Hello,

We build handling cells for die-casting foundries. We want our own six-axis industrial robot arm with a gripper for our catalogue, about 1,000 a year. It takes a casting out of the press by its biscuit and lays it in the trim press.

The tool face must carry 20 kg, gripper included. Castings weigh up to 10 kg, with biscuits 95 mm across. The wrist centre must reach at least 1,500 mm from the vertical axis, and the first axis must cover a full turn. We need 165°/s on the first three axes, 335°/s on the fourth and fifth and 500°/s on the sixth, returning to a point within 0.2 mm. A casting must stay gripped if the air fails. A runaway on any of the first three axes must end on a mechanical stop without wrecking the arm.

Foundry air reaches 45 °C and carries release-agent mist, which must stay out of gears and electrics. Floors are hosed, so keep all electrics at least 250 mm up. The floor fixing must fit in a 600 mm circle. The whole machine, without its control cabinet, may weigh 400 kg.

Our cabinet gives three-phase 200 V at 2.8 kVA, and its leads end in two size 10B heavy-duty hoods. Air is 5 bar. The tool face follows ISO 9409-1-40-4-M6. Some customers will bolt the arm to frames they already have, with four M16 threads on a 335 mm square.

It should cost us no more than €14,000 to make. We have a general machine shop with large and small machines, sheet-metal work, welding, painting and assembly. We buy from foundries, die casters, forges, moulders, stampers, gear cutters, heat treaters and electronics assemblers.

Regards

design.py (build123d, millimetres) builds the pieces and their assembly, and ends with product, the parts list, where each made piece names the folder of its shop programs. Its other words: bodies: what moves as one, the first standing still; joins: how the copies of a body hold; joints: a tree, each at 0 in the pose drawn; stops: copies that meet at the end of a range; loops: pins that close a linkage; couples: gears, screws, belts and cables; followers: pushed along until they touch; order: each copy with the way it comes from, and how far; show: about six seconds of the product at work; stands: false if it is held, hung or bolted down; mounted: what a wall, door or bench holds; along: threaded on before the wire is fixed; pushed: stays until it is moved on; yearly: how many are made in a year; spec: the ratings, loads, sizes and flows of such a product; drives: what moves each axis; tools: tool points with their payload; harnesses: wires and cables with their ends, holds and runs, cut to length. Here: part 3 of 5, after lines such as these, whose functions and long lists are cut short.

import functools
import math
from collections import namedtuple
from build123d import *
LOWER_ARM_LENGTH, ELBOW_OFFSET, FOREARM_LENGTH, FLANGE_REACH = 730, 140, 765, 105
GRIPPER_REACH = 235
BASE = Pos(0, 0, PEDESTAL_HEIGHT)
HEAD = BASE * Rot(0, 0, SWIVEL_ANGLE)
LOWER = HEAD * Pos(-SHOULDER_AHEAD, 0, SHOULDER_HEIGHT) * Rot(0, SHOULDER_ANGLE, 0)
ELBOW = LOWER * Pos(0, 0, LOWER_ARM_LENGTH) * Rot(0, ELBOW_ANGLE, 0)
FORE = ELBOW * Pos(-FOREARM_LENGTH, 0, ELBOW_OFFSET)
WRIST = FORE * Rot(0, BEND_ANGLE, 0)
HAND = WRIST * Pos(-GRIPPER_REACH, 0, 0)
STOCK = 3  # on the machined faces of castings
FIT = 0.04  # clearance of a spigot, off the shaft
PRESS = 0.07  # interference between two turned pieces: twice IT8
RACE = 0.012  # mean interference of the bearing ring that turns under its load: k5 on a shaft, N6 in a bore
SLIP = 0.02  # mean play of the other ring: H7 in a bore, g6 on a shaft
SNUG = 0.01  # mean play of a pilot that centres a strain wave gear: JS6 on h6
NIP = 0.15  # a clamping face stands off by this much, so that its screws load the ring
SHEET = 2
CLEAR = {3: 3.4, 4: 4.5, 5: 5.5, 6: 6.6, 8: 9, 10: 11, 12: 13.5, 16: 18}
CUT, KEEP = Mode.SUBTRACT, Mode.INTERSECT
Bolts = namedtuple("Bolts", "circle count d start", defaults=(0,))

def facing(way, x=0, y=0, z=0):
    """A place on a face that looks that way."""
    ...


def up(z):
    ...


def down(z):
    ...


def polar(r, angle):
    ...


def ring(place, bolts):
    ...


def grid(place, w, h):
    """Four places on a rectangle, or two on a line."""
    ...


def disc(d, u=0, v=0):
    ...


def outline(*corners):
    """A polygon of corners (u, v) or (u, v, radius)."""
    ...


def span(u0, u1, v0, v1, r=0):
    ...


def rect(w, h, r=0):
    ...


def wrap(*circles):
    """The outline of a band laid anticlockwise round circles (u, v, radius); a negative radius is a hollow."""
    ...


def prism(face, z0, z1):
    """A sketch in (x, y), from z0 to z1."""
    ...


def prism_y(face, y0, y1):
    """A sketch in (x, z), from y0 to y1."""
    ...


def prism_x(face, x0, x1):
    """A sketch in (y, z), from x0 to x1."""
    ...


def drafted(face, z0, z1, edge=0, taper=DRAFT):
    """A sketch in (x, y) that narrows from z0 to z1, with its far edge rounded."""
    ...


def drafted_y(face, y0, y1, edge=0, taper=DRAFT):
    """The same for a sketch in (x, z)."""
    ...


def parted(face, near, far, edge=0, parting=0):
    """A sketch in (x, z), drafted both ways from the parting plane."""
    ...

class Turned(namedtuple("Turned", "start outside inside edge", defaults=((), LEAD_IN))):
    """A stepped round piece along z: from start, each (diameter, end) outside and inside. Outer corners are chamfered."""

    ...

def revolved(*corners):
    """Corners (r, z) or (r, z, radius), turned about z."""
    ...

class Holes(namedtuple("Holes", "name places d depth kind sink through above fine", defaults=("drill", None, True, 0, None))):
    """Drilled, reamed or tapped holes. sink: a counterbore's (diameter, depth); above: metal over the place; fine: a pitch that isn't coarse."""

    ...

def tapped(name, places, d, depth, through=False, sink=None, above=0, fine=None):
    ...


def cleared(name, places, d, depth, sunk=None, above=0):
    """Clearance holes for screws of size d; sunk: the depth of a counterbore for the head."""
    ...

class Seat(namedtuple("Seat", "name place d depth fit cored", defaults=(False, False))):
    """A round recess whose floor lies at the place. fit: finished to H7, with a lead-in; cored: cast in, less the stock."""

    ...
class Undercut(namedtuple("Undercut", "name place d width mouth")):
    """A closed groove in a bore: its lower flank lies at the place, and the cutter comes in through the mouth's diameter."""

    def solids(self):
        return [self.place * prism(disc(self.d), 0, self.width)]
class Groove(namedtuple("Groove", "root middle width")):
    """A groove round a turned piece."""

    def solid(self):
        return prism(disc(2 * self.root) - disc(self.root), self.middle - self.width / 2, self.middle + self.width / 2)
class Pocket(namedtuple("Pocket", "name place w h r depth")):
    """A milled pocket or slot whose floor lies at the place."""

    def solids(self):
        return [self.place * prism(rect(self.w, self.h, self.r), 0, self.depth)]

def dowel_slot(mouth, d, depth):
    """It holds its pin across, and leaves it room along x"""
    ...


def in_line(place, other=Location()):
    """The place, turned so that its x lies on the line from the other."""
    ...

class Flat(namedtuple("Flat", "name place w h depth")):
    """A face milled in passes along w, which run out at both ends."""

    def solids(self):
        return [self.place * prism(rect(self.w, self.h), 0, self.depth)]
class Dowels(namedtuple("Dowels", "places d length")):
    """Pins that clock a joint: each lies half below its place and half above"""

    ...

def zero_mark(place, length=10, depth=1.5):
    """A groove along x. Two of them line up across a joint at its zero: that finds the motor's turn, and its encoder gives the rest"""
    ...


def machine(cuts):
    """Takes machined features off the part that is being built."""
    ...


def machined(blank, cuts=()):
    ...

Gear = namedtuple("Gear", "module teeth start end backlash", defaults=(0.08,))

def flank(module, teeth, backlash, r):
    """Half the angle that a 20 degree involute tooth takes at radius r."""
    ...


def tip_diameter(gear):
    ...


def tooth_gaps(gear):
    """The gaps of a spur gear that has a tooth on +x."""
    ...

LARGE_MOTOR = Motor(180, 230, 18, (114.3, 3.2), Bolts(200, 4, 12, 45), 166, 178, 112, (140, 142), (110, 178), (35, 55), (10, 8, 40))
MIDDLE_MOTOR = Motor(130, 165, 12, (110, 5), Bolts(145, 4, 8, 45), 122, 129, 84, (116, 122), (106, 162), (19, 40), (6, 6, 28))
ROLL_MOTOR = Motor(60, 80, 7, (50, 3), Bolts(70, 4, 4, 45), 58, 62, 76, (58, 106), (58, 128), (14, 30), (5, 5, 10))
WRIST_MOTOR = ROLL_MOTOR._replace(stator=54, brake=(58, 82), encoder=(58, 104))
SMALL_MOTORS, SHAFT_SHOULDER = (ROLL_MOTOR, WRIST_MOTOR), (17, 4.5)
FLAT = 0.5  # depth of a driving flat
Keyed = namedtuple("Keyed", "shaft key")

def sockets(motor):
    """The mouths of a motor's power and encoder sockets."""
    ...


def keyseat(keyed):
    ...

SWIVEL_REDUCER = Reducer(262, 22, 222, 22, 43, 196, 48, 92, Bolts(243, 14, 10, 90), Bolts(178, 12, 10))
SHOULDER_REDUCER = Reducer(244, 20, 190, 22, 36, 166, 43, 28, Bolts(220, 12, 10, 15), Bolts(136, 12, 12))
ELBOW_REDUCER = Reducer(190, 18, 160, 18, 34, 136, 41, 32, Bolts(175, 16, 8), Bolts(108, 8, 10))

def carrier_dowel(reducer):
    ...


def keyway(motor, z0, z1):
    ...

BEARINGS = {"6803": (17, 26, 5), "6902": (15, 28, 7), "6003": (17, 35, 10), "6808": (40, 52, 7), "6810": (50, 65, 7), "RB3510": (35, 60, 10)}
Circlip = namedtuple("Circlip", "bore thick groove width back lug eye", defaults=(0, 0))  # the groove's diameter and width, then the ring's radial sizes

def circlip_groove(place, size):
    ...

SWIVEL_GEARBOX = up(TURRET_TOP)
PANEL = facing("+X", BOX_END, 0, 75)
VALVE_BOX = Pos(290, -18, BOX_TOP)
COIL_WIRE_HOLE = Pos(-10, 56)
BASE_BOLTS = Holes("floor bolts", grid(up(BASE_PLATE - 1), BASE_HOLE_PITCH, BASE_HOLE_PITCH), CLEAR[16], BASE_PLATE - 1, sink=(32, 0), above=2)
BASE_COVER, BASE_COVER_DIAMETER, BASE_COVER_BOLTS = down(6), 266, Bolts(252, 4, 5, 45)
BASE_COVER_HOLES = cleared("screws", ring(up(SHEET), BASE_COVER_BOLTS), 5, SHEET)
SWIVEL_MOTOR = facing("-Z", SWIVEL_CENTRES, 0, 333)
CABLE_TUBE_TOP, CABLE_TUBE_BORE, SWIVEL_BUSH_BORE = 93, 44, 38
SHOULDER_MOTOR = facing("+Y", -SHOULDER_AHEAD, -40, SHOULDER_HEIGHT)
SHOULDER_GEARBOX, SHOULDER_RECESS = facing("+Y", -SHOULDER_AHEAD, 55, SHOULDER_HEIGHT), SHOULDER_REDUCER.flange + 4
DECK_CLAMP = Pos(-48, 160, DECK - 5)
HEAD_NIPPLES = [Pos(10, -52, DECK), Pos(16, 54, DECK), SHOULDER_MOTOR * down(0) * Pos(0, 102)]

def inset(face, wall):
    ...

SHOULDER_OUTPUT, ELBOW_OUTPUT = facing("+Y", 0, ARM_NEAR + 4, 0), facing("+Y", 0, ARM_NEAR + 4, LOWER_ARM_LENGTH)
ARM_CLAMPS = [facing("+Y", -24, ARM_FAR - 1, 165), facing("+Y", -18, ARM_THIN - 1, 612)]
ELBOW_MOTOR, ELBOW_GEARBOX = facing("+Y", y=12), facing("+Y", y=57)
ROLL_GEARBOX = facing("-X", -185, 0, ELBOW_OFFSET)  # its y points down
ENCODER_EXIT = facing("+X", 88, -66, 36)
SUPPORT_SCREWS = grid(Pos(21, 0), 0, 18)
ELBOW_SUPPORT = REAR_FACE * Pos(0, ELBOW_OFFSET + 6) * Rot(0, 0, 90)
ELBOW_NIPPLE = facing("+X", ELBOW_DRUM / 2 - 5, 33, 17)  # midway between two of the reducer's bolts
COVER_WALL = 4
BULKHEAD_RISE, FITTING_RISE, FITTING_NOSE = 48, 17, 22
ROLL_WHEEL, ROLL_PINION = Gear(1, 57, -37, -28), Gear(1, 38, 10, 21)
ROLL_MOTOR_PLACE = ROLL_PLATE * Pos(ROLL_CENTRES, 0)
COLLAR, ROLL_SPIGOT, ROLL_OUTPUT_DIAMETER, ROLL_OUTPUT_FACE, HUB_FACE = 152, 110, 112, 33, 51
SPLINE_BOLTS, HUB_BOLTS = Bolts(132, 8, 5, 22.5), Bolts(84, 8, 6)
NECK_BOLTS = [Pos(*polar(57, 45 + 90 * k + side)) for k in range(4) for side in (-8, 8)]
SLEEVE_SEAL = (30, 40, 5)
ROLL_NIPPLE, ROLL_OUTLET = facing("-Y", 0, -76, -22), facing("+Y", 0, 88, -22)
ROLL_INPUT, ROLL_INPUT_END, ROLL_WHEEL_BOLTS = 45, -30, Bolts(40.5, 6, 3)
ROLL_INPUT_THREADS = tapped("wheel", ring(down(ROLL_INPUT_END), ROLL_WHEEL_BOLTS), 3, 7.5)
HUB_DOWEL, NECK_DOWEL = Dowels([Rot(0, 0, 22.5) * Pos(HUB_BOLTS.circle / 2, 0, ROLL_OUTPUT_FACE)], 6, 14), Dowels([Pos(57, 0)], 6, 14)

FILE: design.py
def make_roll_wave_generator():
    return machined(Turned(ROLL_INPUT_END, [(ROLL_INPUT - FIT / 2, 0), (78, 13), (ROLL_INPUT, 30)], [(36, 30)]).solid(), [ROLL_INPUT_THREADS])


ROLL_WHEEL_WEB = 3.5
ROLL_WHEEL_BLANK = Turned(ROLL_WHEEL.start, [(tip_diameter(ROLL_WHEEL), ROLL_WHEEL.end), (53, -22)], [(48, ROLL_INPUT_END - ROLL_WHEEL_WEB), (34, ROLL_INPUT_END), (ROLL_INPUT, -22)])
ROLL_WHEEL_HOLES = cleared("screws", ring(down(ROLL_INPUT_END - ROLL_WHEEL_WEB), ROLL_WHEEL_BOLTS), 3, ROLL_WHEEL_WEB)
ROLL_PINION_BLANK = Turned(SHAFT_SHOULDER[1], [(25, ROLL_PINION.start), (tip_diameter(ROLL_PINION), ROLL_PINION.end), (30, 30)], [(ROLL_MOTOR.shaft[0], 30)], 0.3)
ROLL_PINION_SET = tapped("set screw", [facing("+X", 15, 0, 24.5)], 4, 7, True)  # on the key


def make_roll_wheel():
    with BuildPart() as wheel:
        add(ROLL_WHEEL_BLANK.solid())
        add(tooth_gaps(ROLL_WHEEL), mode=CUT)
        machine([ROLL_WHEEL_HOLES])
    return wheel.part


def make_roll_pinion():
    with BuildPart() as pinion:
        add(ROLL_PINION_BLANK.solid())
        add(tooth_gaps(ROLL_PINION), mode=CUT)
        add(keyway(ROLL_MOTOR, ROLL_PINION_BLANK.start, ROLL_PINION_BLANK.end), mode=CUT)
        machine([ROLL_PINION_SET])
    return pinion.part


NECK_SPIGOT = 66
ROLL_HUB = Turned(ROLL_OUTPUT_FACE - 2, [(140, HUB_FACE), (NECK_SPIGOT - 2 * FIT, HUB_FACE + 4)], [(ROLL_OUTPUT_DIAMETER, ROLL_OUTPUT_FACE), (31, HUB_FACE + 4)])
ROLL_HUB_SCREWS = cleared("reducer", ring(up(HUB_FACE), HUB_BOLTS), 6, HUB_FACE - ROLL_OUTPUT_FACE, 7)
ROLL_HUB_CUTS = [ROLL_HUB_SCREWS, tapped("forearm", [up(HUB_FACE) * p for p in NECK_BOLTS], 6, 11), NECK_DOWEL.holes(up(HUB_FACE)), HUB_DOWEL.holes(side=down),
                 zero_mark(down(ROLL_HUB.start) * Pos(70, 0), 6, 3)]
ROLL_SLEEVE = Turned(-47, [(SLEEVE_SEAL[0], ROLL_OUTPUT_FACE + 2), (31 - FIT, HUB_FACE + 4), (35, HUB_FACE + 7)], [(25, HUB_FACE + 7)])


def make_roll_hub():
    return machined(ROLL_HUB.solid(), ROLL_HUB_CUTS)


def make_roll_sleeve():
    return machined(ROLL_SLEEVE.solid())


# ================================================================ Forearm
FOREARM_DEPTH, FOREARM_HALF, COVER_CENTRES, SIDE_COVER_DEPTH = 105, 64, 352, 22  # the covers clear the pulleys by 4
FORK_HALF, FORK_END, WEB = 49, 100, 44
NECK_END = FOREARM_LENGTH + ROLL_GEARBOX.position.X - HUB_FACE
NECK_FLANGE, NECK_FLAT, NECK_SEAT_DEPTH = 12, 50, 5
SIDE_POCKET = [(FORK_END + 6, -36, 6), (388, -36, 24), (388, 36, 24), (FORK_END + 6, 36, 6)]
NECK = [(0, 360), (44, 360), (46, 416, 100), (64, NECK_END - NECK_FLANGE - 4), (67, NECK_END - NECK_FLANGE), (67, NECK_END + STOCK), (0, NECK_END + STOCK)]
NECK_ROOM = [(0, 360), (34, 360), (38, 420, 60), (42, NECK_END - 24, 6), (30, NECK_END - 14), (30, NECK_END + 10), (0, NECK_END + 10)]
NECK_FACE = facing("+X", NECK_END)
PULLEY_TEETH, BELT_PITCH, BELT_WIDTH, BEND_BELT, TWIST_BELT = 32, 3, 9, 603, 420  # a belt bears 180 N, and the bend's peak pulls 101 N
BEND_MOTOR_X, TWIST_MOTOR_X = ((belt - PULLEY_TEETH * BELT_PITCH) / 2 for belt in (BEND_BELT, TWIST_BELT))
BEND_MOTOR, TWIST_MOTOR = facing("+Y", BEND_MOTOR_X, WEB), facing("-Y", TWIST_MOTOR_X, -WEB)
MOTOR_PLATE_SIZE, MOTOR_PLATE_THICKNESS, MOTOR_PLATE_SLOTS = (102, 64), 5, (84, 24)
FAR_SIDE, NEAR_SIDE = facing("+Y"), facing("-Y")  # both on the bend axis, z outward
COVER_SCREWS = [Pos(x, z) for x in (85, 176, 267, 358) for z in (-44, 44)]
BEND_SEAT, BEND_BOLTS, BEND_BARREL = 56, Bolts(77, 12, 3, 15), 68
BEVEL_SEAT, BEVEL_BOLTS, BEVEL_PILOT = 55, Bolts(64, 6, 4), 54
FOREARM_SUPPORT = NEAR_SIDE * Pos(352, 6, WEB) * Rot(0, 0, 90)
NECK_SCREWS = cleared("neck bolts", [NECK_FACE * p for p in NECK_BOLTS], 6, NECK_FLANGE + STOCK)
NECK_SEATS = [NECK_FACE * Rot(0, 0, 45 + 90 * k) for k in range(4)]


def forearm_side(side, motor):
    return [Flat("cover face", side * Pos(COVER_CENTRES / 2, 0, FOREARM_HALF), COVER_CENTRES + FOREARM_DEPTH + 2, FOREARM_DEPTH + 2, STOCK),
            Pocket("motor plate seat", motor, MOTOR_PLATE_SIZE[0] + 6, MOTOR_PLATE_SIZE[1] + 4, 7, 2),
            tapped("motor plate", grid(motor, *MOTOR_PLATE_SLOTS), 4, 9, True), tapped("cover", [side * up(FOREARM_HALF) * p for p in COVER_SCREWS], 4, 10)]


FOREARM_CUTS = [
    *forearm_side(FAR_SIDE, BEND_MOTOR), Seat("reducer face", FAR_SIDE * up(BEND_SEAT), 86, FOREARM_HALF - BEND_SEAT, cored=True),
    Seat("reducer seat", FAR_SIDE * up(FORK_HALF - 4), BEND_BARREL, BEND_SEAT - FORK_HALF + 4, True, True),
    tapped("reducer", ring(FAR_SIDE * up(BEND_SEAT), BEND_BOLTS), 3, BEND_SEAT - FORK_HALF, True), zero_mark(FAR_SIDE * Pos(-FOREARM_DEPTH / 2, 0, FOREARM_HALF), 6, 5),
    *forearm_side(NEAR_SIDE, TWIST_MOTOR), Seat("cartridge face", NEAR_SIDE * up(BEVEL_SEAT), 76, FOREARM_HALF - BEVEL_SEAT, cored=True),
    Seat("cartridge seat", NEAR_SIDE * up(42), BEVEL_PILOT, BEVEL_SEAT - 42, True, True), tapped("cartridge", ring(NEAR_SIDE * up(BEVEL_SEAT), BEVEL_BOLTS), 4, 8, True),
    Pocket("support seat", FOREARM_SUPPORT * Pos(15, 0), 28, 38, 4, 2), tapped("harness support", [FOREARM_SUPPORT * p for p in SUPPORT_SCREWS], 4, 9, True),
    Flat("neck face", NECK_FACE, 138, 138, STOCK), Seat("neck pilot", NECK_FACE * up(-5), NECK_SPIGOT, 5, True), NECK_SCREWS, NECK_DOWEL.holes(NECK_FACE)]


def stadium(depth):
    return wrap((0, 0, depth / 2), (COVER_CENTRES, 0, depth / 2))


@functools.cache
def forearm_skin():
    with BuildPart() as skin:
        add(facing("+X") * revolved(*NECK))
        add([seat * prism_y(outline((NECK_FLAT, -130), (NECK_FLAT, -NECK_FLANGE - STOCK), (80, -NECK_FLANGE - 1), (80, -130)), -50, 50) for seat in NECK_SEATS], mode=CUT)
        add(parted(stadium(FOREARM_DEPTH), -FOREARM_HALF - STOCK, FOREARM_HALF + STOCK))
    return skin.part


def forearm_casting():
    with BuildPart() as casting:
        add(forearm_skin())
        add(prism(span(-80, FORK_END, -FORK_HALF, FORK_HALF, 8), -60, 60), mode=CUT)
        add(NEAR_SIDE * prism(disc(80), 47, FORK_HALF + 1))
        add(prism_x(rect(72, FOREARM_DEPTH - 14, 6), FORK_END + 7, 364), mode=CUT)
        add(facing("+X") * revolved(*NECK_ROOM), mode=CUT)
        add([side * prism(outline(*SIDE_POCKET), WEB + 2, 80) for side in (FAR_SIDE, NEAR_SIDE)], mode=CUT)
        add([prism_y(Pos(x, 0) * rect(70, 64, 6), -60, 60) for x in (BEND_MOTOR_X, TWIST_MOTOR_X)], mode=CUT)
        add(prism_y(span(306, 372, -32, 20, 4), -60, 60), mode=CUT)  # harness window
    return casting.part


def make_forearm():
    with BuildPart() as forearm:
        add(forearm_casting())
        machine(FOREARM_CUTS)
        add([seat * prism(span(NECK_FLAT + 0.5, 80, -50, 50), -NECK_FLANGE - NECK_SEAT_DEPTH, -NECK_FLANGE) for seat in NECK_SEATS], mode=CUT)  # faces under the bolt heads
    return forearm.part


SIDE_COVER_SCREWS = cleared("screws", [up(SIDE_COVER_DEPTH) * p for p in COVER_SCREWS], 4, SIDE_COVER_DEPTH, 10)
SIDE_COVER_CUTS = [Flat("joint face", down(0) * Pos(COVER_CENTRES / 2, 0), COVER_CENTRES + FOREARM_DEPTH + 8, FOREARM_DEPTH + 8, STOCK), SIDE_COVER_SCREWS]


def side_cover_casting():
    with BuildPart() as casting:
        add(drafted(stadium(FOREARM_DEPTH - 3), -STOCK, SIDE_COVER_DEPTH, 8, 2))
        add(drafted(stadium(FOREARM_DEPTH - 13), -STOCK, SIDE_COVER_DEPTH - COVER_WALL, 4, 2), mode=CUT)
        add([p * drafted(disc(11), SIDE_COVER_DEPTH - COVER_WALL + 0.5, -STOCK).moved(Pos(0, -math.copysign(1, p.position.Y))) for p in COVER_SCREWS])
    return casting.part


def make_side_cover():
    return machined(side_cover_casting(), SIDE_COVER_CUTS)


# ================================================================ Wrist drives
MOTOR_PLATE_TOP = up(MOTOR_PLATE_THICKNESS)
CLIP_THREADS = tapped("lead clips", grid(MOTOR_PLATE_TOP * Pos(31, 0), 0, 24), 4, MOTOR_PLATE_THICKNESS, True)
MOTOR_PLATE_CUTS = [Seat("motor pilot", up(0), WRIST_MOTOR.pilot[0], MOTOR_PLATE_THICKNESS, True), tapped("motor", ring(MOTOR_PLATE_TOP, WRIST_MOTOR.bolts), 4, MOTOR_PLATE_THICKNESS, True),
                    CLIP_THREADS]


def motor_plate_blank():
    with BuildPart() as plate:
        extrude(rect(*MOTOR_PLATE_SIZE, 7) - disc(WRIST_MOTOR.pilot[0] - 3), MOTOR_PLATE_THICKNESS)
        for place in grid(up(0), *MOTOR_PLATE_SLOTS):  # the slots set the belt's tension
            extrude(place * rect(8.5, CLEAR[4], CLEAR[4] / 2), MOTOR_PLATE_THICKNESS, mode=CUT)
    return plate.part


def make_wrist_motor_plate():
    return machined(motor_plate_blank(), MOTOR_PLATE_CUTS)


# Each pulley is keyed, and an end screw and washer draw it against a bearing ring or a spacer.
PULLEY_START, PULLEY_DIAMETER, PULLEY_FACE, GROOVE_WIDTH, GROOVE_DEPTH = 62, 29.8, (4, 14), 2, 1.2  # 3GT profile
SHAFT_END = WEB + WRIST_MOTOR.shaft[1]
PULLEY_RECESS = SHAFT_END - PULLEY_START + 2 * NIP
PULLEY_BLANK = Turned(0, [(22, 2.5), (34, PULLEY_FACE[0]), (PULLEY_DIAMETER, PULLEY_FACE[1]), (25 + PRESS, 16)], [(WRIST_MOTOR.shaft[0], PULLEY_RECESS), (21, 16)], 0.3)
PULLEY_FLANGE = Turned(PULLEY_FACE[1], [(34, 16)], [(25, 16)], 0.3)
PULLEY_SPACER = Turned(SHAFT_SHOULDER[1], [(20, PULLEY_START - WEB)], [(WRIST_MOTOR.shaft[0] + 0.1, PULLEY_START - WEB)], 0.3)
PULLEY_SEAT = [keyseat(Keyed((WRIST_MOTOR.shaft[0], SHAFT_END), WRIST_MOTOR.key)), tapped("end screw", [up(SHAFT_END)], 5, 10)]
PULLEY_JOURNAL = [(15 + RACE, PULLEY_START - 0.2), (WRIST_MOTOR.shaft[0] - FIT / 2, SHAFT_END)]
END_WASHER = Turned(0, [(20, 1.5)], [(5.3, 1.5)], 0)
OUTER_BEARING, HOUSING_END = PULLEY_START - BEARINGS["6902"][2], PULLEY_START + 1.5
HOUSING_BORE = [(28 + SLIP, PULLEY_START), (25, HOUSING_END)]


def make_pulley():
    with BuildPart() as pulley:
        add(PULLEY_BLANK.solid())
        groove = prism(span(PULLEY_DIAMETER / 2 - GROOVE_DEPTH, 20, -GROOVE_WIDTH / 2, GROOVE_WIDTH / 2, GROOVE_WIDTH / 2), *PULLEY_FACE)
        with PolarLocations(0, PULLEY_TEETH):
            add(groove, mode=CUT)
        add(keyway(WRIST_MOTOR, 0, PULLEY_RECESS), mode=CUT)
    return pulley.part


def make_pulley_flange():
    return machined(PULLEY_FLANGE.solid())


def make_pulley_spacer():
    return machined(PULLEY_SPACER.solid())


def make_belt(centres):
    inner, outer = (wrap((0, 0, r), (centres, 0, r)) for r in (PULLEY_DIAMETER / 2, PULLEY_DIAMETER / 2 + 1.3))
    middle = PULLEY_START + sum(PULLEY_FACE) / 2
    return machined(prism(outer - inner, middle - BELT_WIDTH / 2, middle + BELT_WIDTH / 2))


def shaft_flat(d, z0, z1):
    return Flat("flat", facing("+X", d / 2 - FLAT, 0, (z0 + z1) / 2), d, z1 - z0, FLAT)


def d_bore(d, z0, z1):
    return prism(disc(d + SNUG) & span(-d, d / 2 - FLAT + FIT / 2, -d, d), z0, z1)


# Bend: along the far side's z.
BEND_OUTPUT_FACE, BEND_OUTPUT_DIAMETER, BEND_FLANGE, BEND_OUTPUT_BOLTS = 28, 50, 84, Bolts(36, 6, 5, 30)
BEND_OUTPUT_THREADS = tapped("output", ring(down(BEND_OUTPUT_FACE), BEND_OUTPUT_BOLTS), 5, 8)
BEND_DOWEL = Dowels([Pos(19, 0, BEND_OUTPUT_FACE)], 4, 10)
BEND_SPLINE_END, BEND_SPIGOT, BEND_SEAL = BEND_SEAT + 4, 60, (20, 28, 4)

BEND_HOUSING = Turned(50.5, [(BEND_SPIGOT - FIT, BEND_SPLINE_END), (BEND_FLANGE, HOUSING_END)], HOUSING_BORE)
BEND_HOUSING_HOLES = cleared("screws", ring(up(HOUSING_END), BEND_BOLTS), 3, HOUSING_END - BEND_SPLINE_END)
BEND_NIPPLE, BEND_OUTLET = grid(up(HOUSING_END), 0, 49)
BEND_HOUSING_CUTS = [BEND_HOUSING_HOLES, tapped("grease ports", [BEND_NIPPLE, BEND_OUTLET], 6, HOUSING_END - BEND_HOUSING.start, True)]
# The wave generator is keyed; an end screw draws the pilot bearing's ring against its hub, and the hub against the shaft's collar.
PILOT_BEARING, GENERATOR_HUB, GENERATOR_END = 33, 38, 49
GENERATOR_KEY = Keyed((17, GENERATOR_END + 1.5), (3, 3, 10))
BEND_SHAFT = Turned(PILOT_BEARING + 2 * NIP, [(17 + RACE, GENERATOR_END), (BEND_SEAL[0], OUTER_BEARING), *PULLEY_JOURNAL], edge=0.3)
BEND_SHAFT_CUTS = [keyseat(GENERATOR_KEY), tapped("generator screw", [down(BEND_SHAFT.start)], 5, 10), *PULLEY_SEAT]


def make_bend_spline():
    shape = Turned(31.5, [(BEND_BARREL - FIT, BEND_SEAT), (BEND_FLANGE, BEND_SPLINE_END)], [(BEND_OUTPUT_DIAMETER + 0.1, GENERATOR_END), (BEND_SPIGOT, BEND_SPLINE_END)])
    return machined(shape.solid(), [cleared("screws", ring(up(BEND_SPLINE_END), BEND_BOLTS), 3, BEND_SPLINE_END - BEND_SEAT)])


def make_bend_flexspline():
    shape = Turned(BEND_OUTPUT_FACE, [(BEND_OUTPUT_DIAMETER - FIT, GENERATOR_END)], [(23, PILOT_BEARING - 0.5), (26 + SLIP, 40), (48, GENERATOR_END)], 0.3)
    return machined(shape.solid(), [BEND_OUTPUT_THREADS, BEND_DOWEL.holes(side=down)])


def make_bend_wave_generator():
    with BuildPart() as generator:
        add(Turned(GENERATOR_HUB, [(22, 41), (47.5, GENERATOR_END)], [(17 + SLIP, GENERATOR_END)], 0.2).solid())
        add(keyway(GENERATOR_KEY, GENERATOR_HUB, GENERATOR_END), mode=CUT)
    return generator.part


def make_bend_input_housing():
    return machined(BEND_HOUSING.solid(), BEND_HOUSING_CUTS)


def make_bend_shaft():
    return machined(BEND_SHAFT.solid(), BEND_SHAFT_CUTS)


# Twist input: along the near side's z.
MITRE, MITRE_FACE, MITRE_BACK, MITRE_BORE = Gear(1.5, 20, 0, 0, 0.15), 6, 26, 10
MITRE_KEY = Keyed((MITRE_BORE, MITRE_BACK + 1), GENERATOR_KEY.key)
MITRE_SET = tapped("set screw", [facing("+X", 12, 0, 21.5)], 4, 6, True)  # on the key
MITRE_SHIM = Turned(MITRE_BACK, [(16, MITRE_BACK + 0.5)], [(MITRE_BORE + 0.1, MITRE_BACK + 0.5)], 0)  # picked from 0.2 to 0.8 to set the backlash
BEVEL_SEAL, BEVEL_BEARING, WRIST_BEARING, BEVEL_FLANGE = (15, 28, 7), 38, 32, BEVEL_SEAT + 5
# The wrist bearing's outer ring lies between a shoulder and a snap ring, in a P6 bore that stays tight to 85 C and takes up 0.02 of its C3 play when cold.
# Its inner ring floats on the housing's journal: the bend reducer alone locates the wrist.
WRIST_BEARING_BORE, WRIST_CIRCLIP, WRIST_CIRCLIP_SEAT = 52 - 0.035, Circlip(52, 1.5, 53.2, 1.6, 2.3), NEAR_SIDE * up(WRIST_BEARING + BEARINGS["6808"][2])
BEVEL_HOUSING = Turned(30, [(40 - SLIP, 47), (BEVEL_PILOT - FIT, BEVEL_SEAT), (73, BEVEL_FLANGE), (36, HOUSING_END)], HOUSING_BORE)
BEVEL_HOUSING_HOLES = cleared("screws", ring(up(BEVEL_FLANGE), BEVEL_BOLTS), 4, BEVEL_FLANGE - BEVEL_SEAT)
BEVEL_SHAFT = Turned(12, [(MITRE_BORE - FIT / 2, MITRE_SHIM.end), (15 + RACE, BEVEL_BEARING + BEARINGS["6902"][2]), (18, OUTER_BEARING), *PULLEY_JOURNAL], edge=0.3)
BEVEL_SHAFT_CUTS = [keyseat(MITRE_KEY), *PULLEY_SEAT]


def make_mitre_gear():
    """The cone's apex lies at the origin, the hub toward +z."""
    m, pitch, lean = MITRE.module, MITRE.module * MITRE.teeth / 2, math.sqrt(0.5)
    cone = pitch / lean
    inner = 1 - MITRE_FACE / cone
    side = [polar(cone + m * h, flank(m, MITRE.teeth / lean, MITRE.backlash, cone + m * h)) for h in (-1.6, -0.8, -0.3, 0.1, 0.55, 1)]
    section = [Vector(u * lean, v, 2 * pitch - u * lean) for u, v in side + [(u, -v) for u, v in side[::-1]]]
    tooth = Solid.make_loft([Wire.make_polygon([p * f for p in section]) for f in (0.99, inner)], ruled=True)
    root = (pitch - 1.25 * m * lean, pitch + 1.25 * m * lean)
    with BuildPart() as gear:
        add(revolved((MITRE_BORE / 2, root[1] * inner - 0.2), (root[0] * inner - 0.2, root[1] * inner - 0.2), root, (12, 18), (12, MITRE_BACK), (MITRE_BORE / 2, MITRE_BACK)))
        with PolarLocations(0, MITRE.teeth):
            add(tooth)
        add(keyway(MITRE_KEY, 0, MITRE_BACK), mode=CUT)
        machine([MITRE_SET])
    return gear.part


def make_bevel_housing():
    return machined(BEVEL_HOUSING.solid(), [BEVEL_HOUSING_HOLES])


def make_bevel_shaft():
    return machined(BEVEL_SHAFT.solid(), BEVEL_SHAFT_CUTS)


# Wrist body and twist: along the tool axis' z, from the wrist's centre.
TOOL_AXIS = facing("-X")
WRIST_NEAR, WRIST_FAR, WRIST_RING, WRIST_SHOULDER, WRIST_FACE = 44, 30, 92, 46, 57
NOSE_BOLTS, FLANGE_BOLTS = Bolts(84, 8, 4, 22.5), Bolts(17, 6, 4)
# The circular spline is the pilot of both halves: it shares the nose's one bore with the flange's bearing, and stands out into a seat
# that is bored in line with the input's bearings. The flexspline runs within 0.02 of it, and the wave generator within 0.015
TWIST_BORE, SPLINE_SEAT = 60, 54
TWIST_SPLINE = Turned(SPLINE_SEAT, [(TWIST_BORE, 64)], [(44, 64)], 0.3)
SPLINE_DOWEL = Dowels([Pos(0, 26, SPLINE_SEAT)], 4, 10)  # the nose's clamp holds 90 N m by friction; the pin alone bears the peak of 44 at 135 MPa
TWIST_CIRCLIP, TWIST_CIRCLIP_SEAT = Circlip(35, 1.5, 37, 1.6, 3.4, 5.4, 2.5), TOOL_AXIS * up(50)
WRIST_BODY_SCREWS = cleared("bend reducer", ring(FAR_SIDE * down(18), BEND_OUTPUT_BOLTS), 5, 10, 5)
MITRE_NIPPLE, MITRE_OUTLET = (facing("+X", 35, y) for y in (-22, 8))
WRIST_CUTS = [
    Flat("bearing side", NEAR_SIDE * up(WRIST_NEAR) * Rot(0, 0, 90), 80, 88, STOCK), Seat("gear room", FAR_SIDE * down(18), 48, 18 + WRIST_NEAR),
    Seat("bearing seat", NEAR_SIDE * up(WRIST_BEARING), WRIST_BEARING_BORE, WRIST_NEAR - WRIST_BEARING, True), circlip_groove(WRIST_CIRCLIP_SEAT, WRIST_CIRCLIP), WRIST_BODY_SCREWS,
    Flat("reducer side", FAR_SIDE * up(WRIST_FAR) * Rot(0, 0, 90), 80, 90, STOCK), Seat("reducer pilot", FAR_SIDE * up(BEND_OUTPUT_FACE), BEND_OUTPUT_DIAMETER, 2, True),
    Seat("room for the end screw", FAR_SIDE * up(BEND_OUTPUT_FACE - 1.5), 14, 1.5), BEND_DOWEL.slot(FAR_SIDE), tapped("grease ports", [MITRE_NIPPLE, MITRE_OUTLET], 6, 11.5, True, (13, 0), 3),
    Flat("nose face", TOOL_AXIS * up(WRIST_FACE), 96, 96, STOCK), Seat("gear way", TOOL_AXIS * up(15), 33, WRIST_FACE - 15),
    Seat("spline seat", TOOL_AXIS * up(SPLINE_SEAT), TWIST_BORE + SNUG, WRIST_FACE - SPLINE_SEAT, True),
    Seat("twist bearings", TOOL_AXIS * up(30), 35 + SNUG, SPLINE_SEAT - 30, True), circlip_groove(TWIST_CIRCLIP_SEAT, TWIST_CIRCLIP),
    tapped("nose", ring(TOOL_AXIS * up(WRIST_FACE), NOSE_BOLTS), 4, 12, True), SPLINE_DOWEL.slot(TOOL_AXIS)]


def wrist_body_casting():
    with BuildPart() as casting:
        add(parted(wrap((0, 0, 37), (-42, 21, 11), (-42, -21, 11)), -WRIST_NEAR - STOCK, WRIST_FAR + STOCK, 8))
        add(TOOL_AXIS * revolved((0, -60), (70, -60), (70, 11), (38, WRIST_SHOULDER - 3, 2), (38, WRIST_FACE), (0, WRIST_FACE)), mode=KEEP)
        add(TOOL_AXIS * prism(disc(WRIST_RING), WRIST_SHOULDER - 1, WRIST_FACE + 2 * STOCK) & parted(span(-WRIST_FACE - STOCK, 0.8 - WRIST_SHOULDER, -60, 60), -50, 50))
        add(drafted_y(disc(42), -WRIST_NEAR - STOCK, 14, 4, 2), mode=CUT)
    return casting.part


def make_wrist_body():
    return machined(wrist_body_casting(), WRIST_CUTS)


TWIST_SHAFT = Turned(12, [(MITRE_BORE - FIT / 2, MITRE_SHIM.end), (21, 30), (17 + RACE, 49.8), (10, 63.8)], edge=0.3)
TWIST_SHAFT_CUTS = [keyseat(MITRE_KEY), shaft_flat(10, 54, 63.8), tapped("end screw", [up(63.8)], 4, 9)]
FLANGE_BEARING, FLANGE_SEAL, FLANGE_PILOT = 76, (50, 62, 5), (10, 3)
FLANGE_PINS = grid(up(FLANGE_BEARING), 0, 26)  # diamond pins: their lands carry the twist's torque, and leave the centring to the pilot
TWIST_OUTPUT_THREADS = tapped("output", ring(up(FLANGE_BEARING), FLANGE_BOLTS), 4, 7, True)
# The nose's screws clamp the bearing's outer ring, the spacer and the dowelled spline on the body, and the flange's screws the inner ring on the flexspline. Liquid gasket fills the nip.
WRIST_NOSE = Turned(WRIST_FACE + NIP, [(WRIST_RING, WRIST_FACE + 5), (76, 93)], [(TWIST_BORE + SNUG, 86), (53, 88), (FLANGE_SEAL[1], 93)])
SPACER_GROOVE = Groove(57, 70, 6)  # it leads the grease from the nose's ports to the spacer's holes
NOSE_NIPPLE, NOSE_OUTLET = facing("-Y", 0, -37.4, SPACER_GROOVE.middle), facing("+Y", 0, 37.4, SPACER_GROOVE.middle)
NOSE_SCREWS = cleared("screws", ring(down(WRIST_NOSE.start), NOSE_BOLTS), 4, 5 - NIP)
TWIST_MARK = Rot(0, 0, -45)
NOSE_CUTS = [NOSE_SCREWS, tapped("grease ports", [NOSE_NIPPLE, NOSE_OUTLET], 6, 8.5, True, (12, 0), 1),
             zero_mark(down(WRIST_NOSE.start) * Pos(WRIST_RING / 2 + 1, 0), 6, 5), zero_mark(TWIST_MARK * Pos(38, 0, WRIST_NOSE.end), 8)]
NOSE_SPACER = Turned(TWIST_SPLINE.end, [(TWIST_BORE - 0.1, FLANGE_BEARING)], [(52, FLANGE_BEARING)], 0.3)
NOSE_SPACER_CUTS = [Holes("grease way", [facing(way, 0, s * SPACER_GROOVE.root / 2, SPACER_GROOVE.middle) for way, s in (("-Y", -1), ("+Y", 1))], 5, 3.5)]
# ISO 9409-1-40-4-M6
TOOL_BOLTS, TOOL_DOWEL = Bolts(40, 4, 6), Pos(*polar(20, 45))
TOOL_FLANGE = Turned(FLANGE_BEARING - FLANGE_PILOT[1], [(FLANGE_PILOT[0] - SNUG, FLANGE_BEARING + NIP), (35 - SNUG, 86), (43, 87), (50, FLANGE_REACH)], [(0, 86), (25, FLANGE_REACH)])
TOOL_FLANGE_SCREWS = cleared("flexspline", ring(up(86), FLANGE_BOLTS), 4, 10 - NIP)
TOOL_FLANGE_CUTS = [TOOL_FLANGE_SCREWS, tapped("tool", ring(up(FLANGE_REACH), TOOL_BOLTS), 6, 11), Holes("dowel", [up(FLANGE_REACH) * TOOL_DOWEL], 6, 7, "ream", through=False),
                    Holes("drive pins", [p * down(NIP) for p in FLANGE_PINS], 4, 5.5, "ream", through=False), zero_mark(TWIST_MARK * Pos(27, 0, FLANGE_REACH), 6, 4)]


def make_twist_shaft():
    return machined(TWIST_SHAFT.solid(), TWIST_SHAFT_CUTS)


def make_twist_spline():
    return machined(TWIST_SPLINE.solid(), [SPLINE_DOWEL.holes(side=down)])


def make_twist_flexspline():
    return machined(Turned(57, [(43.6, 70), (46, FLANGE_BEARING)], [(41.6, 69), (0, FLANGE_BEARING)], 0.3).solid(),
                    [TWIST_OUTPUT_THREADS, Holes("drive pins", FLANGE_PINS, 4, 5.5, through=False), Seat("pilot", up(TOOL_FLANGE.start - 1), FLANGE_PILOT[0], FLANGE_PILOT[1] + 1, True)])


def make_twist_wave_generator():
    with BuildPart() as generator:
        add(Turned(50, [(22, 57), (41.2, 65)], [(10.6, 55), (CLEAR[4], 65)], 0.3).solid())
        add(d_bore(10, 50, 64), mode=CUT)
    return generator.part


def make_wrist_nose():
    return machined(WRIST_NOSE.solid(), NOSE_CUTS)


def make_nose_spacer():
    return machined(NOSE_SPACER.solid() - SPACER_GROOVE.solid(), NOSE_SPACER_CUTS)


def make_tool_flange():
    return machined(TOOL_FLANGE.solid(), TOOL_FLANGE_CUTS)


# ================================================================ Gripper
GRIPPER_WIDTH, GRIPPER_LENGTH, CYLINDER_LENGTH = 60, 112, 86
GRIPPER_BOTTOM, CYLINDER_TOP, SLIDEWAY, GRIPPER_TOP = -27, 8, 20, 70
# At 5 bar each jaw grips with 430 N (greased, friction 0.1). The ribbed fingers are rated for a casting of 10 kg, which with the gripper takes 34 of the wrist's 39 N m.
PISTON_BORE, ROD_SEAL, STROKE, JAW_TRAVEL = 50, (14, 20, 3), 18, 12
CAM_ANGLE = math.degrees(math.atan2(JAW_TRAVEL, STROKE))
JAW_WIDTH, JAW_INNER, JAW_NECK, JAW_OUTER, JAW_TOP, FINGER_WIDTH, WEDGE_WIDTH = 40, 14, 54, 72, 76, 28, 16
ROD_GROOVE = Undercut("rod seal's groove", down(CYLINDER_TOP + 5), ROD_SEAL[1], ROD_SEAL[2] + 0.5, 16)  # the U-cup snaps in behind a lip
ROD_BUSH = Turned(SLIDEWAY - 6, [(16, SLIDEWAY)], [(ROD_SEAL[0] + FIT, SLIDEWAY)], 0.3)
JAW_PIN, JAW_PIN_LENGTH = (26, 45), 39.8  # the slideway's walls shut the pins in
ADAPTER_DEPTH, ADAPTER_HEIGHT = 24, 56
SIDE_PLATE_THICKNESS = 10
SIDE_PLATE = facing("-Y", y=-GRIPPER_WIDTH / 2)
ADAPTER_X = GRIPPER_REACH - FLANGE_REACH - 15
PLATE_SCREWS = [Pos(x, z) for x in (-30, 38) for z in (-3, 15)]
# The air crosses the body to a valve on its far side, which locks the cylinder when the supply fails.
AIR_PORTS, CYLINDER_PORTS = [Pos(-15, 15), Pos(29, -8)], [Pos(-8, CYLINDER_TOP - 2), Pos(15, GRIPPER_BOTTOM + 6.5)]
FAR_FACE, LOCK_VALVE, LOCK_VALVE_DEPTH, LOCK_VALVE_SCREWS = down(-GRIPPER_WIDTH), (-23, 33, GRIPPER_BOTTOM + 1, 20, 2), 14, [Pos(-18, -8), Pos(24, 12)]
ADAPTER_DOWELS, BODY_DOWELS = Dowels(grid(Pos(ADAPTER_X + 9, 0), 0, 44), 4, 10), Dowels([Pos(x, 6) for x in (-30, 38)], 4, 10)
CAP_SCREW_PITCH, WEDGE_NIPPLE = (54, 38), SIDE_PLATE * Pos(0, 53)
TOP_PLATE_SCREWS = [Pos(x, y) for x in (-46, -10, 10, 46) for y in (-25, 25)]  # the jaws' heels lift against the middle four

ADAPTER_SCREWS = cleared("flange screws", ring(up(ADAPTER_DEPTH), TOOL_BOLTS), 6, ADAPTER_DEPTH, 8)
ADAPTER_OUTLINE, ADAPTER_SPIGOT = rect(GRIPPER_WIDTH, ADAPTER_HEIGHT, 4), (25 - FIT, 4)
ADAPTER_CUTS = [ADAPTER_SCREWS, dowel_slot(in_line(TOOL_DOWEL) * down(0), 6, 8),
                tapped("side plate", [facing("-X", -GRIPPER_WIDTH / 2, v, 15) for v in (-14, 14)], 8, 13),
                ADAPTER_DOWELS.holes((TOOL_AXIS * up(FLANGE_REACH - GRIPPER_REACH)).inverse() * SIDE_PLATE)]


def make_gripper_adapter():
    with BuildPart() as adapter:
        extrude(ADAPTER_OUTLINE, ADAPTER_DEPTH)
        extrude(disc(ADAPTER_SPIGOT[0]), -ADAPTER_SPIGOT[1])
        machine(ADAPTER_CUTS)
    return adapter.part


SIDE_PLATE_OUTLINE = [(-36, -31, 4), (ADAPTER_X + 7, -31, 4), (ADAPTER_X + 14, -25, 4), (ADAPTER_X + 14, 30, 4), (-36, 30, 4)]
SIDE_PLATE_TOP = up(SIDE_PLATE_THICKNESS)
SIDE_PLATE_SCREWS = Holes("adapter", grid(SIDE_PLATE_TOP * Pos(ADAPTER_X, 0), 0, 28), CLEAR[8], SIDE_PLATE_THICKNESS, sink=(16, 5))
SIDE_PLATE_CUTS = [SIDE_PLATE_SCREWS, tapped("gripper", [SIDE_PLATE_TOP * p for p in PLATE_SCREWS], 5, SIDE_PLATE_THICKNESS, True),
                   Holes("air fittings", [SIDE_PLATE_TOP * p for p in AIR_PORTS], 11, SIDE_PLATE_THICKNESS), ADAPTER_DOWELS.holes(side=down), BODY_DOWELS.holes(side=down)]


def make_gripper_plate():
    return machined(prism(outline(*SIDE_PLATE_OUTLINE), 0, SIDE_PLATE_THICKNESS), SIDE_PLATE_CUTS)


GRIPPER_SCREWS = cleared("side plate", [SIDE_PLATE * p for p in PLATE_SCREWS], 5, GRIPPER_WIDTH)
GRIPPER_BODY_CUTS = [
    *[Flat("step", facing("-Z", s * (CYLINDER_LENGTH / 2 + 10), 0, SLIDEWAY - 4) * Rot(0, 0, 90), GRIPPER_WIDTH, 20, SLIDEWAY - 4 - GRIPPER_BOTTOM) for s in (-1, 1)],
    Seat("cylinder", down(CYLINDER_TOP), PISTON_BORE, CYLINDER_TOP - GRIPPER_BOTTOM, True),
    Seat("rod seal's mouth", ROD_GROOVE.place, ROD_GROOVE.mouth, 5, True), Holes("rod", [ROD_GROOVE.place], ROD_SEAL[0] + 0.5, 8), ROD_GROOVE,
    tapped("cap", grid(down(GRIPPER_BOTTOM), *CAP_SCREW_PITCH), 4, 9),
    Flat("slideway", up(SLIDEWAY), GRIPPER_LENGTH, JAW_WIDTH, GRIPPER_TOP - SLIDEWAY), Seat("bush seat", up(ROD_BUSH.start), ROD_BUSH.outside[0][0], SLIDEWAY - ROD_BUSH.start, True),
    tapped("top plate", [up(GRIPPER_TOP) * p for p in TOP_PLATE_SCREWS], 4, 10), GRIPPER_SCREWS,
    tapped("air ports", [SIDE_PLATE * p for p in AIR_PORTS], 5, 5), Holes("air ways", [SIDE_PLATE * p for p in AIR_PORTS], 3, GRIPPER_WIDTH / 2 + 1),
    Holes("air ways", [SIDE_PLATE * p * FAR_FACE for p in AIR_PORTS], 3, GRIPPER_WIDTH / 2), Holes("cylinder ports", [SIDE_PLATE * p * FAR_FACE for p in CYLINDER_PORTS], 3, 13),
    tapped("lock valve", [SIDE_PLATE * p * FAR_FACE for p in LOCK_VALVE_SCREWS], 4, 7), BODY_DOWELS.holes(SIDE_PLATE),
    *[Pocket("greasing window", SIDE_PLATE * Pos(x, 54, -11), 8, 16, 4, 11) for x in (-29, 29)], tapped("grease port", [WEDGE_NIPPLE], 6, (GRIPPER_WIDTH - JAW_WIDTH) / 2, True)]


def make_gripper_body():
    return machined(prism(rect(GRIPPER_LENGTH, GRIPPER_WIDTH), GRIPPER_BOTTOM, GRIPPER_TOP), GRIPPER_BODY_CUTS)


LOCK_VALVE_HOLES = cleared("screws", [p * FAR_FACE * up(LOCK_VALVE_DEPTH) for p in LOCK_VALVE_SCREWS], 4, LOCK_VALVE_DEPTH)


def make_lock_valve():
    """In the side plate's frame; its poppets are left out"""
    face, gallery = -GRIPPER_WIDTH, -GRIPPER_WIDTH - LOCK_VALVE_DEPTH / 2
    with BuildPart() as valve:
        add(prism(span(*LOCK_VALVE), face - LOCK_VALVE_DEPTH, face))
        for ports in zip(AIR_PORTS, CYLINDER_PORTS):
            add([p * prism(disc(3), gallery, face) for p in ports], mode=CUT)
            add(prism(wrap(*[(p.position.X, p.position.Y, 2) for p in ports]), gallery - 2, gallery + 2), mode=CUT)
        machine([LOCK_VALVE_HOLES])
    return valve.part


PISTON_LOW = CYLINDER_TOP - STROKE - 10
CAP = Turned(GRIPPER_BOTTOM - 5, [(76, GRIPPER_BOTTOM), (PISTON_BORE - FIT, PISTON_LOW - 2), (20, PISTON_LOW)])
CAP_GROOVE, PISTON_GROOVE = Groove(47.6, GRIPPER_BOTTOM + 2.4, 2), Groove(45.8, PISTON_LOW + 4, 3.2)
CAP_SCREWS = cleared("screws", grid(down(CAP.start), *CAP_SCREW_PITCH), 4, 5)
CAP_CUTS = [CAP_SCREWS, *[Flat("side", facing("-Z", 0, s * (GRIPPER_WIDTH / 2 + 6), GRIPPER_BOTTOM + 0.5), 50, 12, 5.5) for s in (-1, 1)]]
WEDGE_BOTTOM, WEDGE_TOP = SLIDEWAY + 0.5, GRIPPER_TOP - STROKE - 0.5
PISTON = Turned(PISTON_LOW, [(PISTON_BORE - 0.1, PISTON_LOW + 8), (28, CYLINDER_TOP - STROKE), (ROD_SEAL[0] - SLIP, WEDGE_BOTTOM)])  # the rod is ground
PISTON_CUTS = [tapped("wedge", [up(WEDGE_BOTTOM)], 6, 14)]


def make_cylinder_cap():
    return machined(CAP.solid() - CAP_GROOVE.solid(), CAP_CUTS)


def make_piston():
    return machined(PISTON.solid() - PISTON_GROOVE.solid(), PISTON_CUTS)


WEDGE_OUTLINE = [(-22, WEDGE_BOTTOM, 3), (22, WEDGE_BOTTOM, 3), (35, 40, 3), (35, WEDGE_TOP, 3), (-35, WEDGE_TOP, 3), (-35, 40, 3)]
WEDGE_SCREW = cleared("rod screw", [up(WEDGE_TOP)], 6, WEDGE_TOP - WEDGE_BOTTOM, 7)
WEDGE_CUTS = [*[Pocket("cam slot", facing("-Y", s * (JAW_PIN[0] - JAW_TRAVEL / 2), WEDGE_WIDTH / 2 + 0.5, JAW_PIN[1] - STROKE / 2) * Rot(0, 0, 90 - s * CAM_ANGLE),
                       math.hypot(STROKE, JAW_TRAVEL) + 7, 6.1, 3.05, WEDGE_WIDTH + 0.5) for s in (-1, 1)],
              WEDGE_SCREW]


def make_wedge():
    return machined(prism_y(outline(*WEDGE_OUTLINE), -WEDGE_WIDTH / 2, WEDGE_WIDTH / 2), WEDGE_CUTS)


SLIDE_PLAY = 0.04  # on each face of a jaw
FINGER_SCREWS = grid(Pos((JAW_NECK + JAW_OUTER) / 2, 0, JAW_TOP), 0, 14)
JAW_OUTLINE = [(JAW_INNER, SLIDEWAY + SLIDE_PLAY, 1), (GRIPPER_LENGTH / 2 + 1, SLIDEWAY + SLIDE_PLAY, 1), (GRIPPER_LENGTH / 2 + 1, 44, 14), (JAW_OUTER, 56, 3),
               (JAW_OUTER, JAW_TOP), (JAW_INNER, JAW_TOP)]
JAW_SHOULDER = GRIPPER_TOP - SLIDE_PLAY
JAW_CUTS = [Holes("pin", [facing("-Y", JAW_PIN[0], SLIDE_PLAY - JAW_WIDTH / 2, JAW_PIN[1])], 6, JAW_WIDTH, "ream"),
            Flat("top", Pos((JAW_INNER + JAW_NECK) / 2 - 1, 0, JAW_SHOULDER) * Rot(0, 0, 90), JAW_WIDTH, JAW_NECK - JAW_INNER + 2, JAW_TOP - JAW_SHOULDER),
            *[Flat("shoulder", Pos((JAW_NECK + JAW_OUTER) / 2, s * (FINGER_WIDTH / 2 + 6), JAW_SHOULDER), JAW_OUTER - JAW_NECK, 12, JAW_TOP - JAW_SHOULDER) for s in (-1, 1)],
            tapped("finger", FINGER_SCREWS, 6, 12),
            Pocket("fork", facing("-Z", 26, 0, GRIPPER_TOP + 0.5), 54, WEDGE_WIDTH + 0.4, 6, GRIPPER_TOP - SLIDEWAY + 0.5)]


def make_jaw():
    return machined(prism_y(outline(*JAW_OUTLINE), SLIDE_PLAY - JAW_WIDTH / 2, JAW_WIDTH / 2 - SLIDE_PLAY), JAW_CUTS)


FINGER_TOP = 140
FINGER_OUTLINE = [(36, JAW_TOP, 1), (JAW_OUTER, JAW_TOP, 1), (JAW_OUTER, FINGER_TOP, 3), (43, FINGER_TOP, 1), (43, 135, 1), (54, 126, 9), (54, 101, 9), (36, 85, 2)]
FINGER_HOLES = cleared("screws", [up(FINGER_TOP - JAW_TOP) * p for p in FINGER_SCREWS], 6, FINGER_TOP - JAW_TOP, 14)


FINGER_MOUTH = [(9, 61), (54, 101), (54, 126), (10, 162)]  # the hook's three faces, drawn on past its tips
RIB_PITCH, RIB_GROOVE, RIB_HEIGHT, RIB_RADIUS = 3, 2, 1, 10  # the ribs bite into the biscuit
RIB_GROOVES = [RIB_PITCH * k for k in range(-4, 5)]


def make_finger():
    floor = inset(outline(*[(*corner, RIB_RADIUS - RIB_HEIGHT) for corner in FINGER_MOUTH]), -RIB_HEIGHT)
    with BuildPart() as finger:
        add(prism_y(outline(*FINGER_OUTLINE), -FINGER_WIDTH / 2, FINGER_WIDTH / 2))
        add([prism_y(floor, y - RIB_GROOVE / 2, y + RIB_GROOVE / 2) for y in RIB_GROOVES], mode=CUT)
        machine([FINGER_HOLES])
    return finger.part


FITTING_THREAD = 3.5


def make_air_fitting():
    """A long swivel elbow, M5 to 6 mm hose, which leaves along -y."""
    with BuildPart() as fitting:
        add(Turned(-FITTING_THREAD, [(5, 0), (10, FITTING_RISE + 5)]).solid())
        add(facing("-Y", z=FITTING_RISE) * Turned(0, [(8, 7), (10.6, FITTING_NOSE)]).solid())
        add([prism(disc(2.5), -FITTING_THREAD, FITTING_RISE), facing("-Y", z=FITTING_RISE) * prism(disc(4), -2, FITTING_NOSE)], mode=CUT)
    return fitting.part


TOP_PLATE_THICKNESS = 4
TOP_PLATE_HOLES = cleared("screws", [up(TOP_PLATE_THICKNESS) * p for p in TOP_PLATE_SCREWS], 4, TOP_PLATE_THICKNESS)


def make_gripper_top_plate():
    with BuildPart() as plate:
        extrude(rect(GRIPPER_LENGTH, GRIPPER_WIDTH, 2), TOP_PLATE_THICKNESS)
        with PolarLocations(0, 2):
            add(prism(span(JAW_NECK - JAW_TRAVEL - 1, JAW_OUTER, -FINGER_WIDTH / 2 - 0.5, FINGER_WIDTH / 2 + 0.5, 1), 0, TOP_PLATE_THICKNESS), mode=CUT)
        machine([TOP_PLATE_HOLES])
    return plate.part


# ================================================================ Places in the product
def spin(angle):
    return Rot(0, 0, angle)


AT_SWIVEL, AT_SHOULDER, AT_ELBOW, AT_ROLL = HEAD * SWIVEL_GEARBOX, HEAD * SHOULDER_GEARBOX, ELBOW * ELBOW_GEARBOX, ELBOW * ROLL_GEARBOX
AT_BEND, AT_BEVEL, AT_TWIST, AT_PANEL, AT_VALVE_BOX = FORE * FAR_SIDE, FORE * NEAR_SIDE, WRIST * TOOL_AXIS, BASE * PANEL, BASE * VALVE_BOX
S_MOTOR, L_MOTOR, U_MOTOR = HEAD * SWIVEL_MOTOR * spin(-90), HEAD * SHOULDER_MOTOR, ELBOW * ELBOW_MOTOR * spin(180)
R_MOTOR, B_MOTOR, T_MOTOR = AT_ROLL * ROLL_MOTOR_PLACE * spin(90), FORE * BEND_MOTOR * spin(-90), FORE * TWIST_MOTOR * spin(-90)
S_ROTOR, R_ROTOR, BEVEL_INPUT = HEAD * SWIVEL_MOTOR, AT_ROLL * ROLL_MOTOR_PLACE * spin(90 / ROLL_PINION.teeth * 3), WRIST * NEAR_SIDE * spin(180 / MITRE.teeth)
L_ENCODER, R_INPUT = L_MOTOR * spin(-90), AT_ROLL * spin(-90)
ANGLED_PLUGS = [L_MOTOR * sockets(LARGE_MOTOR)[0] * spin(-8), L_ENCODER * sockets(LARGE_MOTOR)[1] * spin(-120), S_MOTOR * sockets(MIDDLE_MOTOR)[0] * spin(55), U_MOTOR * sockets(MIDDLE_MOTOR)[0] * spin(-35)]
MIDDLE_MOTORS, WRIST_MOTORS, MOTOR_PLATES = [S_MOTOR, U_MOTOR], [B_MOTOR, T_MOTOR], [FORE * BEND_MOTOR, FORE * TWIST_MOTOR]
PULLEYS = [AT_BEND * up(PULLEY_START), B_MOTOR * up(PULLEY_START - WEB), BEVEL_INPUT * up(PULLEY_START), T_MOTOR * up(PULLEY_START - WEB)]
MITRES, JAWS = [BEVEL_INPUT, AT_TWIST], [HAND, HAND * spin(180)]
BEARINGS_6902 = [AT_BEND * up(OUTER_BEARING), AT_BEVEL * up(BEVEL_BEARING), AT_BEVEL * up(OUTER_BEARING)]
BEARINGS_6003 = [AT_TWIST * up(30), AT_TWIST * up(40)]
ARM_CLAMP_PLACES = [HEAD * DECK_CLAMP, *[LOWER * p for p in ARM_CLAMPS]]
SUPPORTS = [ELBOW * ELBOW_SUPPORT, FORE * FOREARM_SUPPORT]
NIPPLES = [*[HEAD * p for p in HEAD_NIPPLES], ELBOW * ELBOW_NIPPLE, AT_ROLL * ROLL_NIPPLE, AT_TWIST * NOSE_NIPPLE, AT_BEND * BEND_NIPPLE, WRIST * MITRE_NIPPLE, HAND * WEDGE_NIPPLE]
LEAD_GROMMETS = [AT_VALVE_BOX * up(SHEET) * COIL_WIRE_HOLE, ELBOW * ENCODER_EXIT]
FITTINGS = [HAND * SIDE_PLATE * p for p in AIR_PORTS]
AT_ADAPTER, SWIVEL_BUSH = AT_TWIST * up(FLANGE_REACH), AT_SWIVEL * up(CABLE_TUBE_TOP)
PLATE_SCREW_PLACES = grid(MOTOR_PLATE_TOP, *MOTOR_PLATE_SLOTS)
LEAD_CLIPS = [MOTOR_PLATES[0] * place * spin(angle) for place, angle in zip(CLIP_THREADS.places, (180, 0))]
WASHER = Turned(0, [(30, 3)], [(17, 3)], 0)
END_WASHERS = [*[p * up(PULLEY_RECESS) for p in PULLEYS], AT_BEND * down(PILOT_BEARING)]
SMALL_KEYS = [*[p * up(WEB - PULLEY_START) for p in PULLEYS], R_ROTOR]
GEAR_KEYS = [*MITRES, AT_BEND * keyseat(GENERATOR_KEY).place * keyseat(MITRE_KEY).place.inverse()]
CARRIER_DOWELS = [*carrier_dowel(SWIVEL_REDUCER).pins(AT_SWIVEL * up(SWIVEL_REDUCER.face)), *carrier_dowel(SHOULDER_REDUCER).pins(LOWER * SHOULDER_OUTPUT),
                  *carrier_dowel(ELBOW_REDUCER).pins(LOWER * ELBOW_OUTPUT)]

Screws = namedtuple("Screws", "body standard d length places")


def screw_set(standard, body, d, length, frame, places):
    return Screws(body, standard, d, length, [frame * p for p in (places.heads if isinstance(places, Holes) else places)])


caps, buttons, grubs = (functools.partial(screw_set, standard) for standard in ("ISO4762", "ISO7380", "ISO4026"))


def motor_screws(body, length, frame, motor):
    return caps(body, motor.bolts.d, length, frame, ring(down(-motor.flange), motor.bolts))


def set_screw(body, length, frame, hole, radius):
    """A set screw in a hole along +x, whose tip bears at that radius."""
    return grubs(body, hole.d, length, frame, [facing("+X", radius + length, 0, hole.places[0].position.Z)])


# Cap screws are of class 12.9. All screws and set screws go in with thread locker, which also seals the threads that reach grease.
SCREWS = {
    "Base bolt": caps("base", 16, 45, BASE * up(WASHER.end), BASE_BOLTS),
    "Base cover screw": buttons("base", 5, 10, BASE * BASE_COVER, BASE_COVER_HOLES),
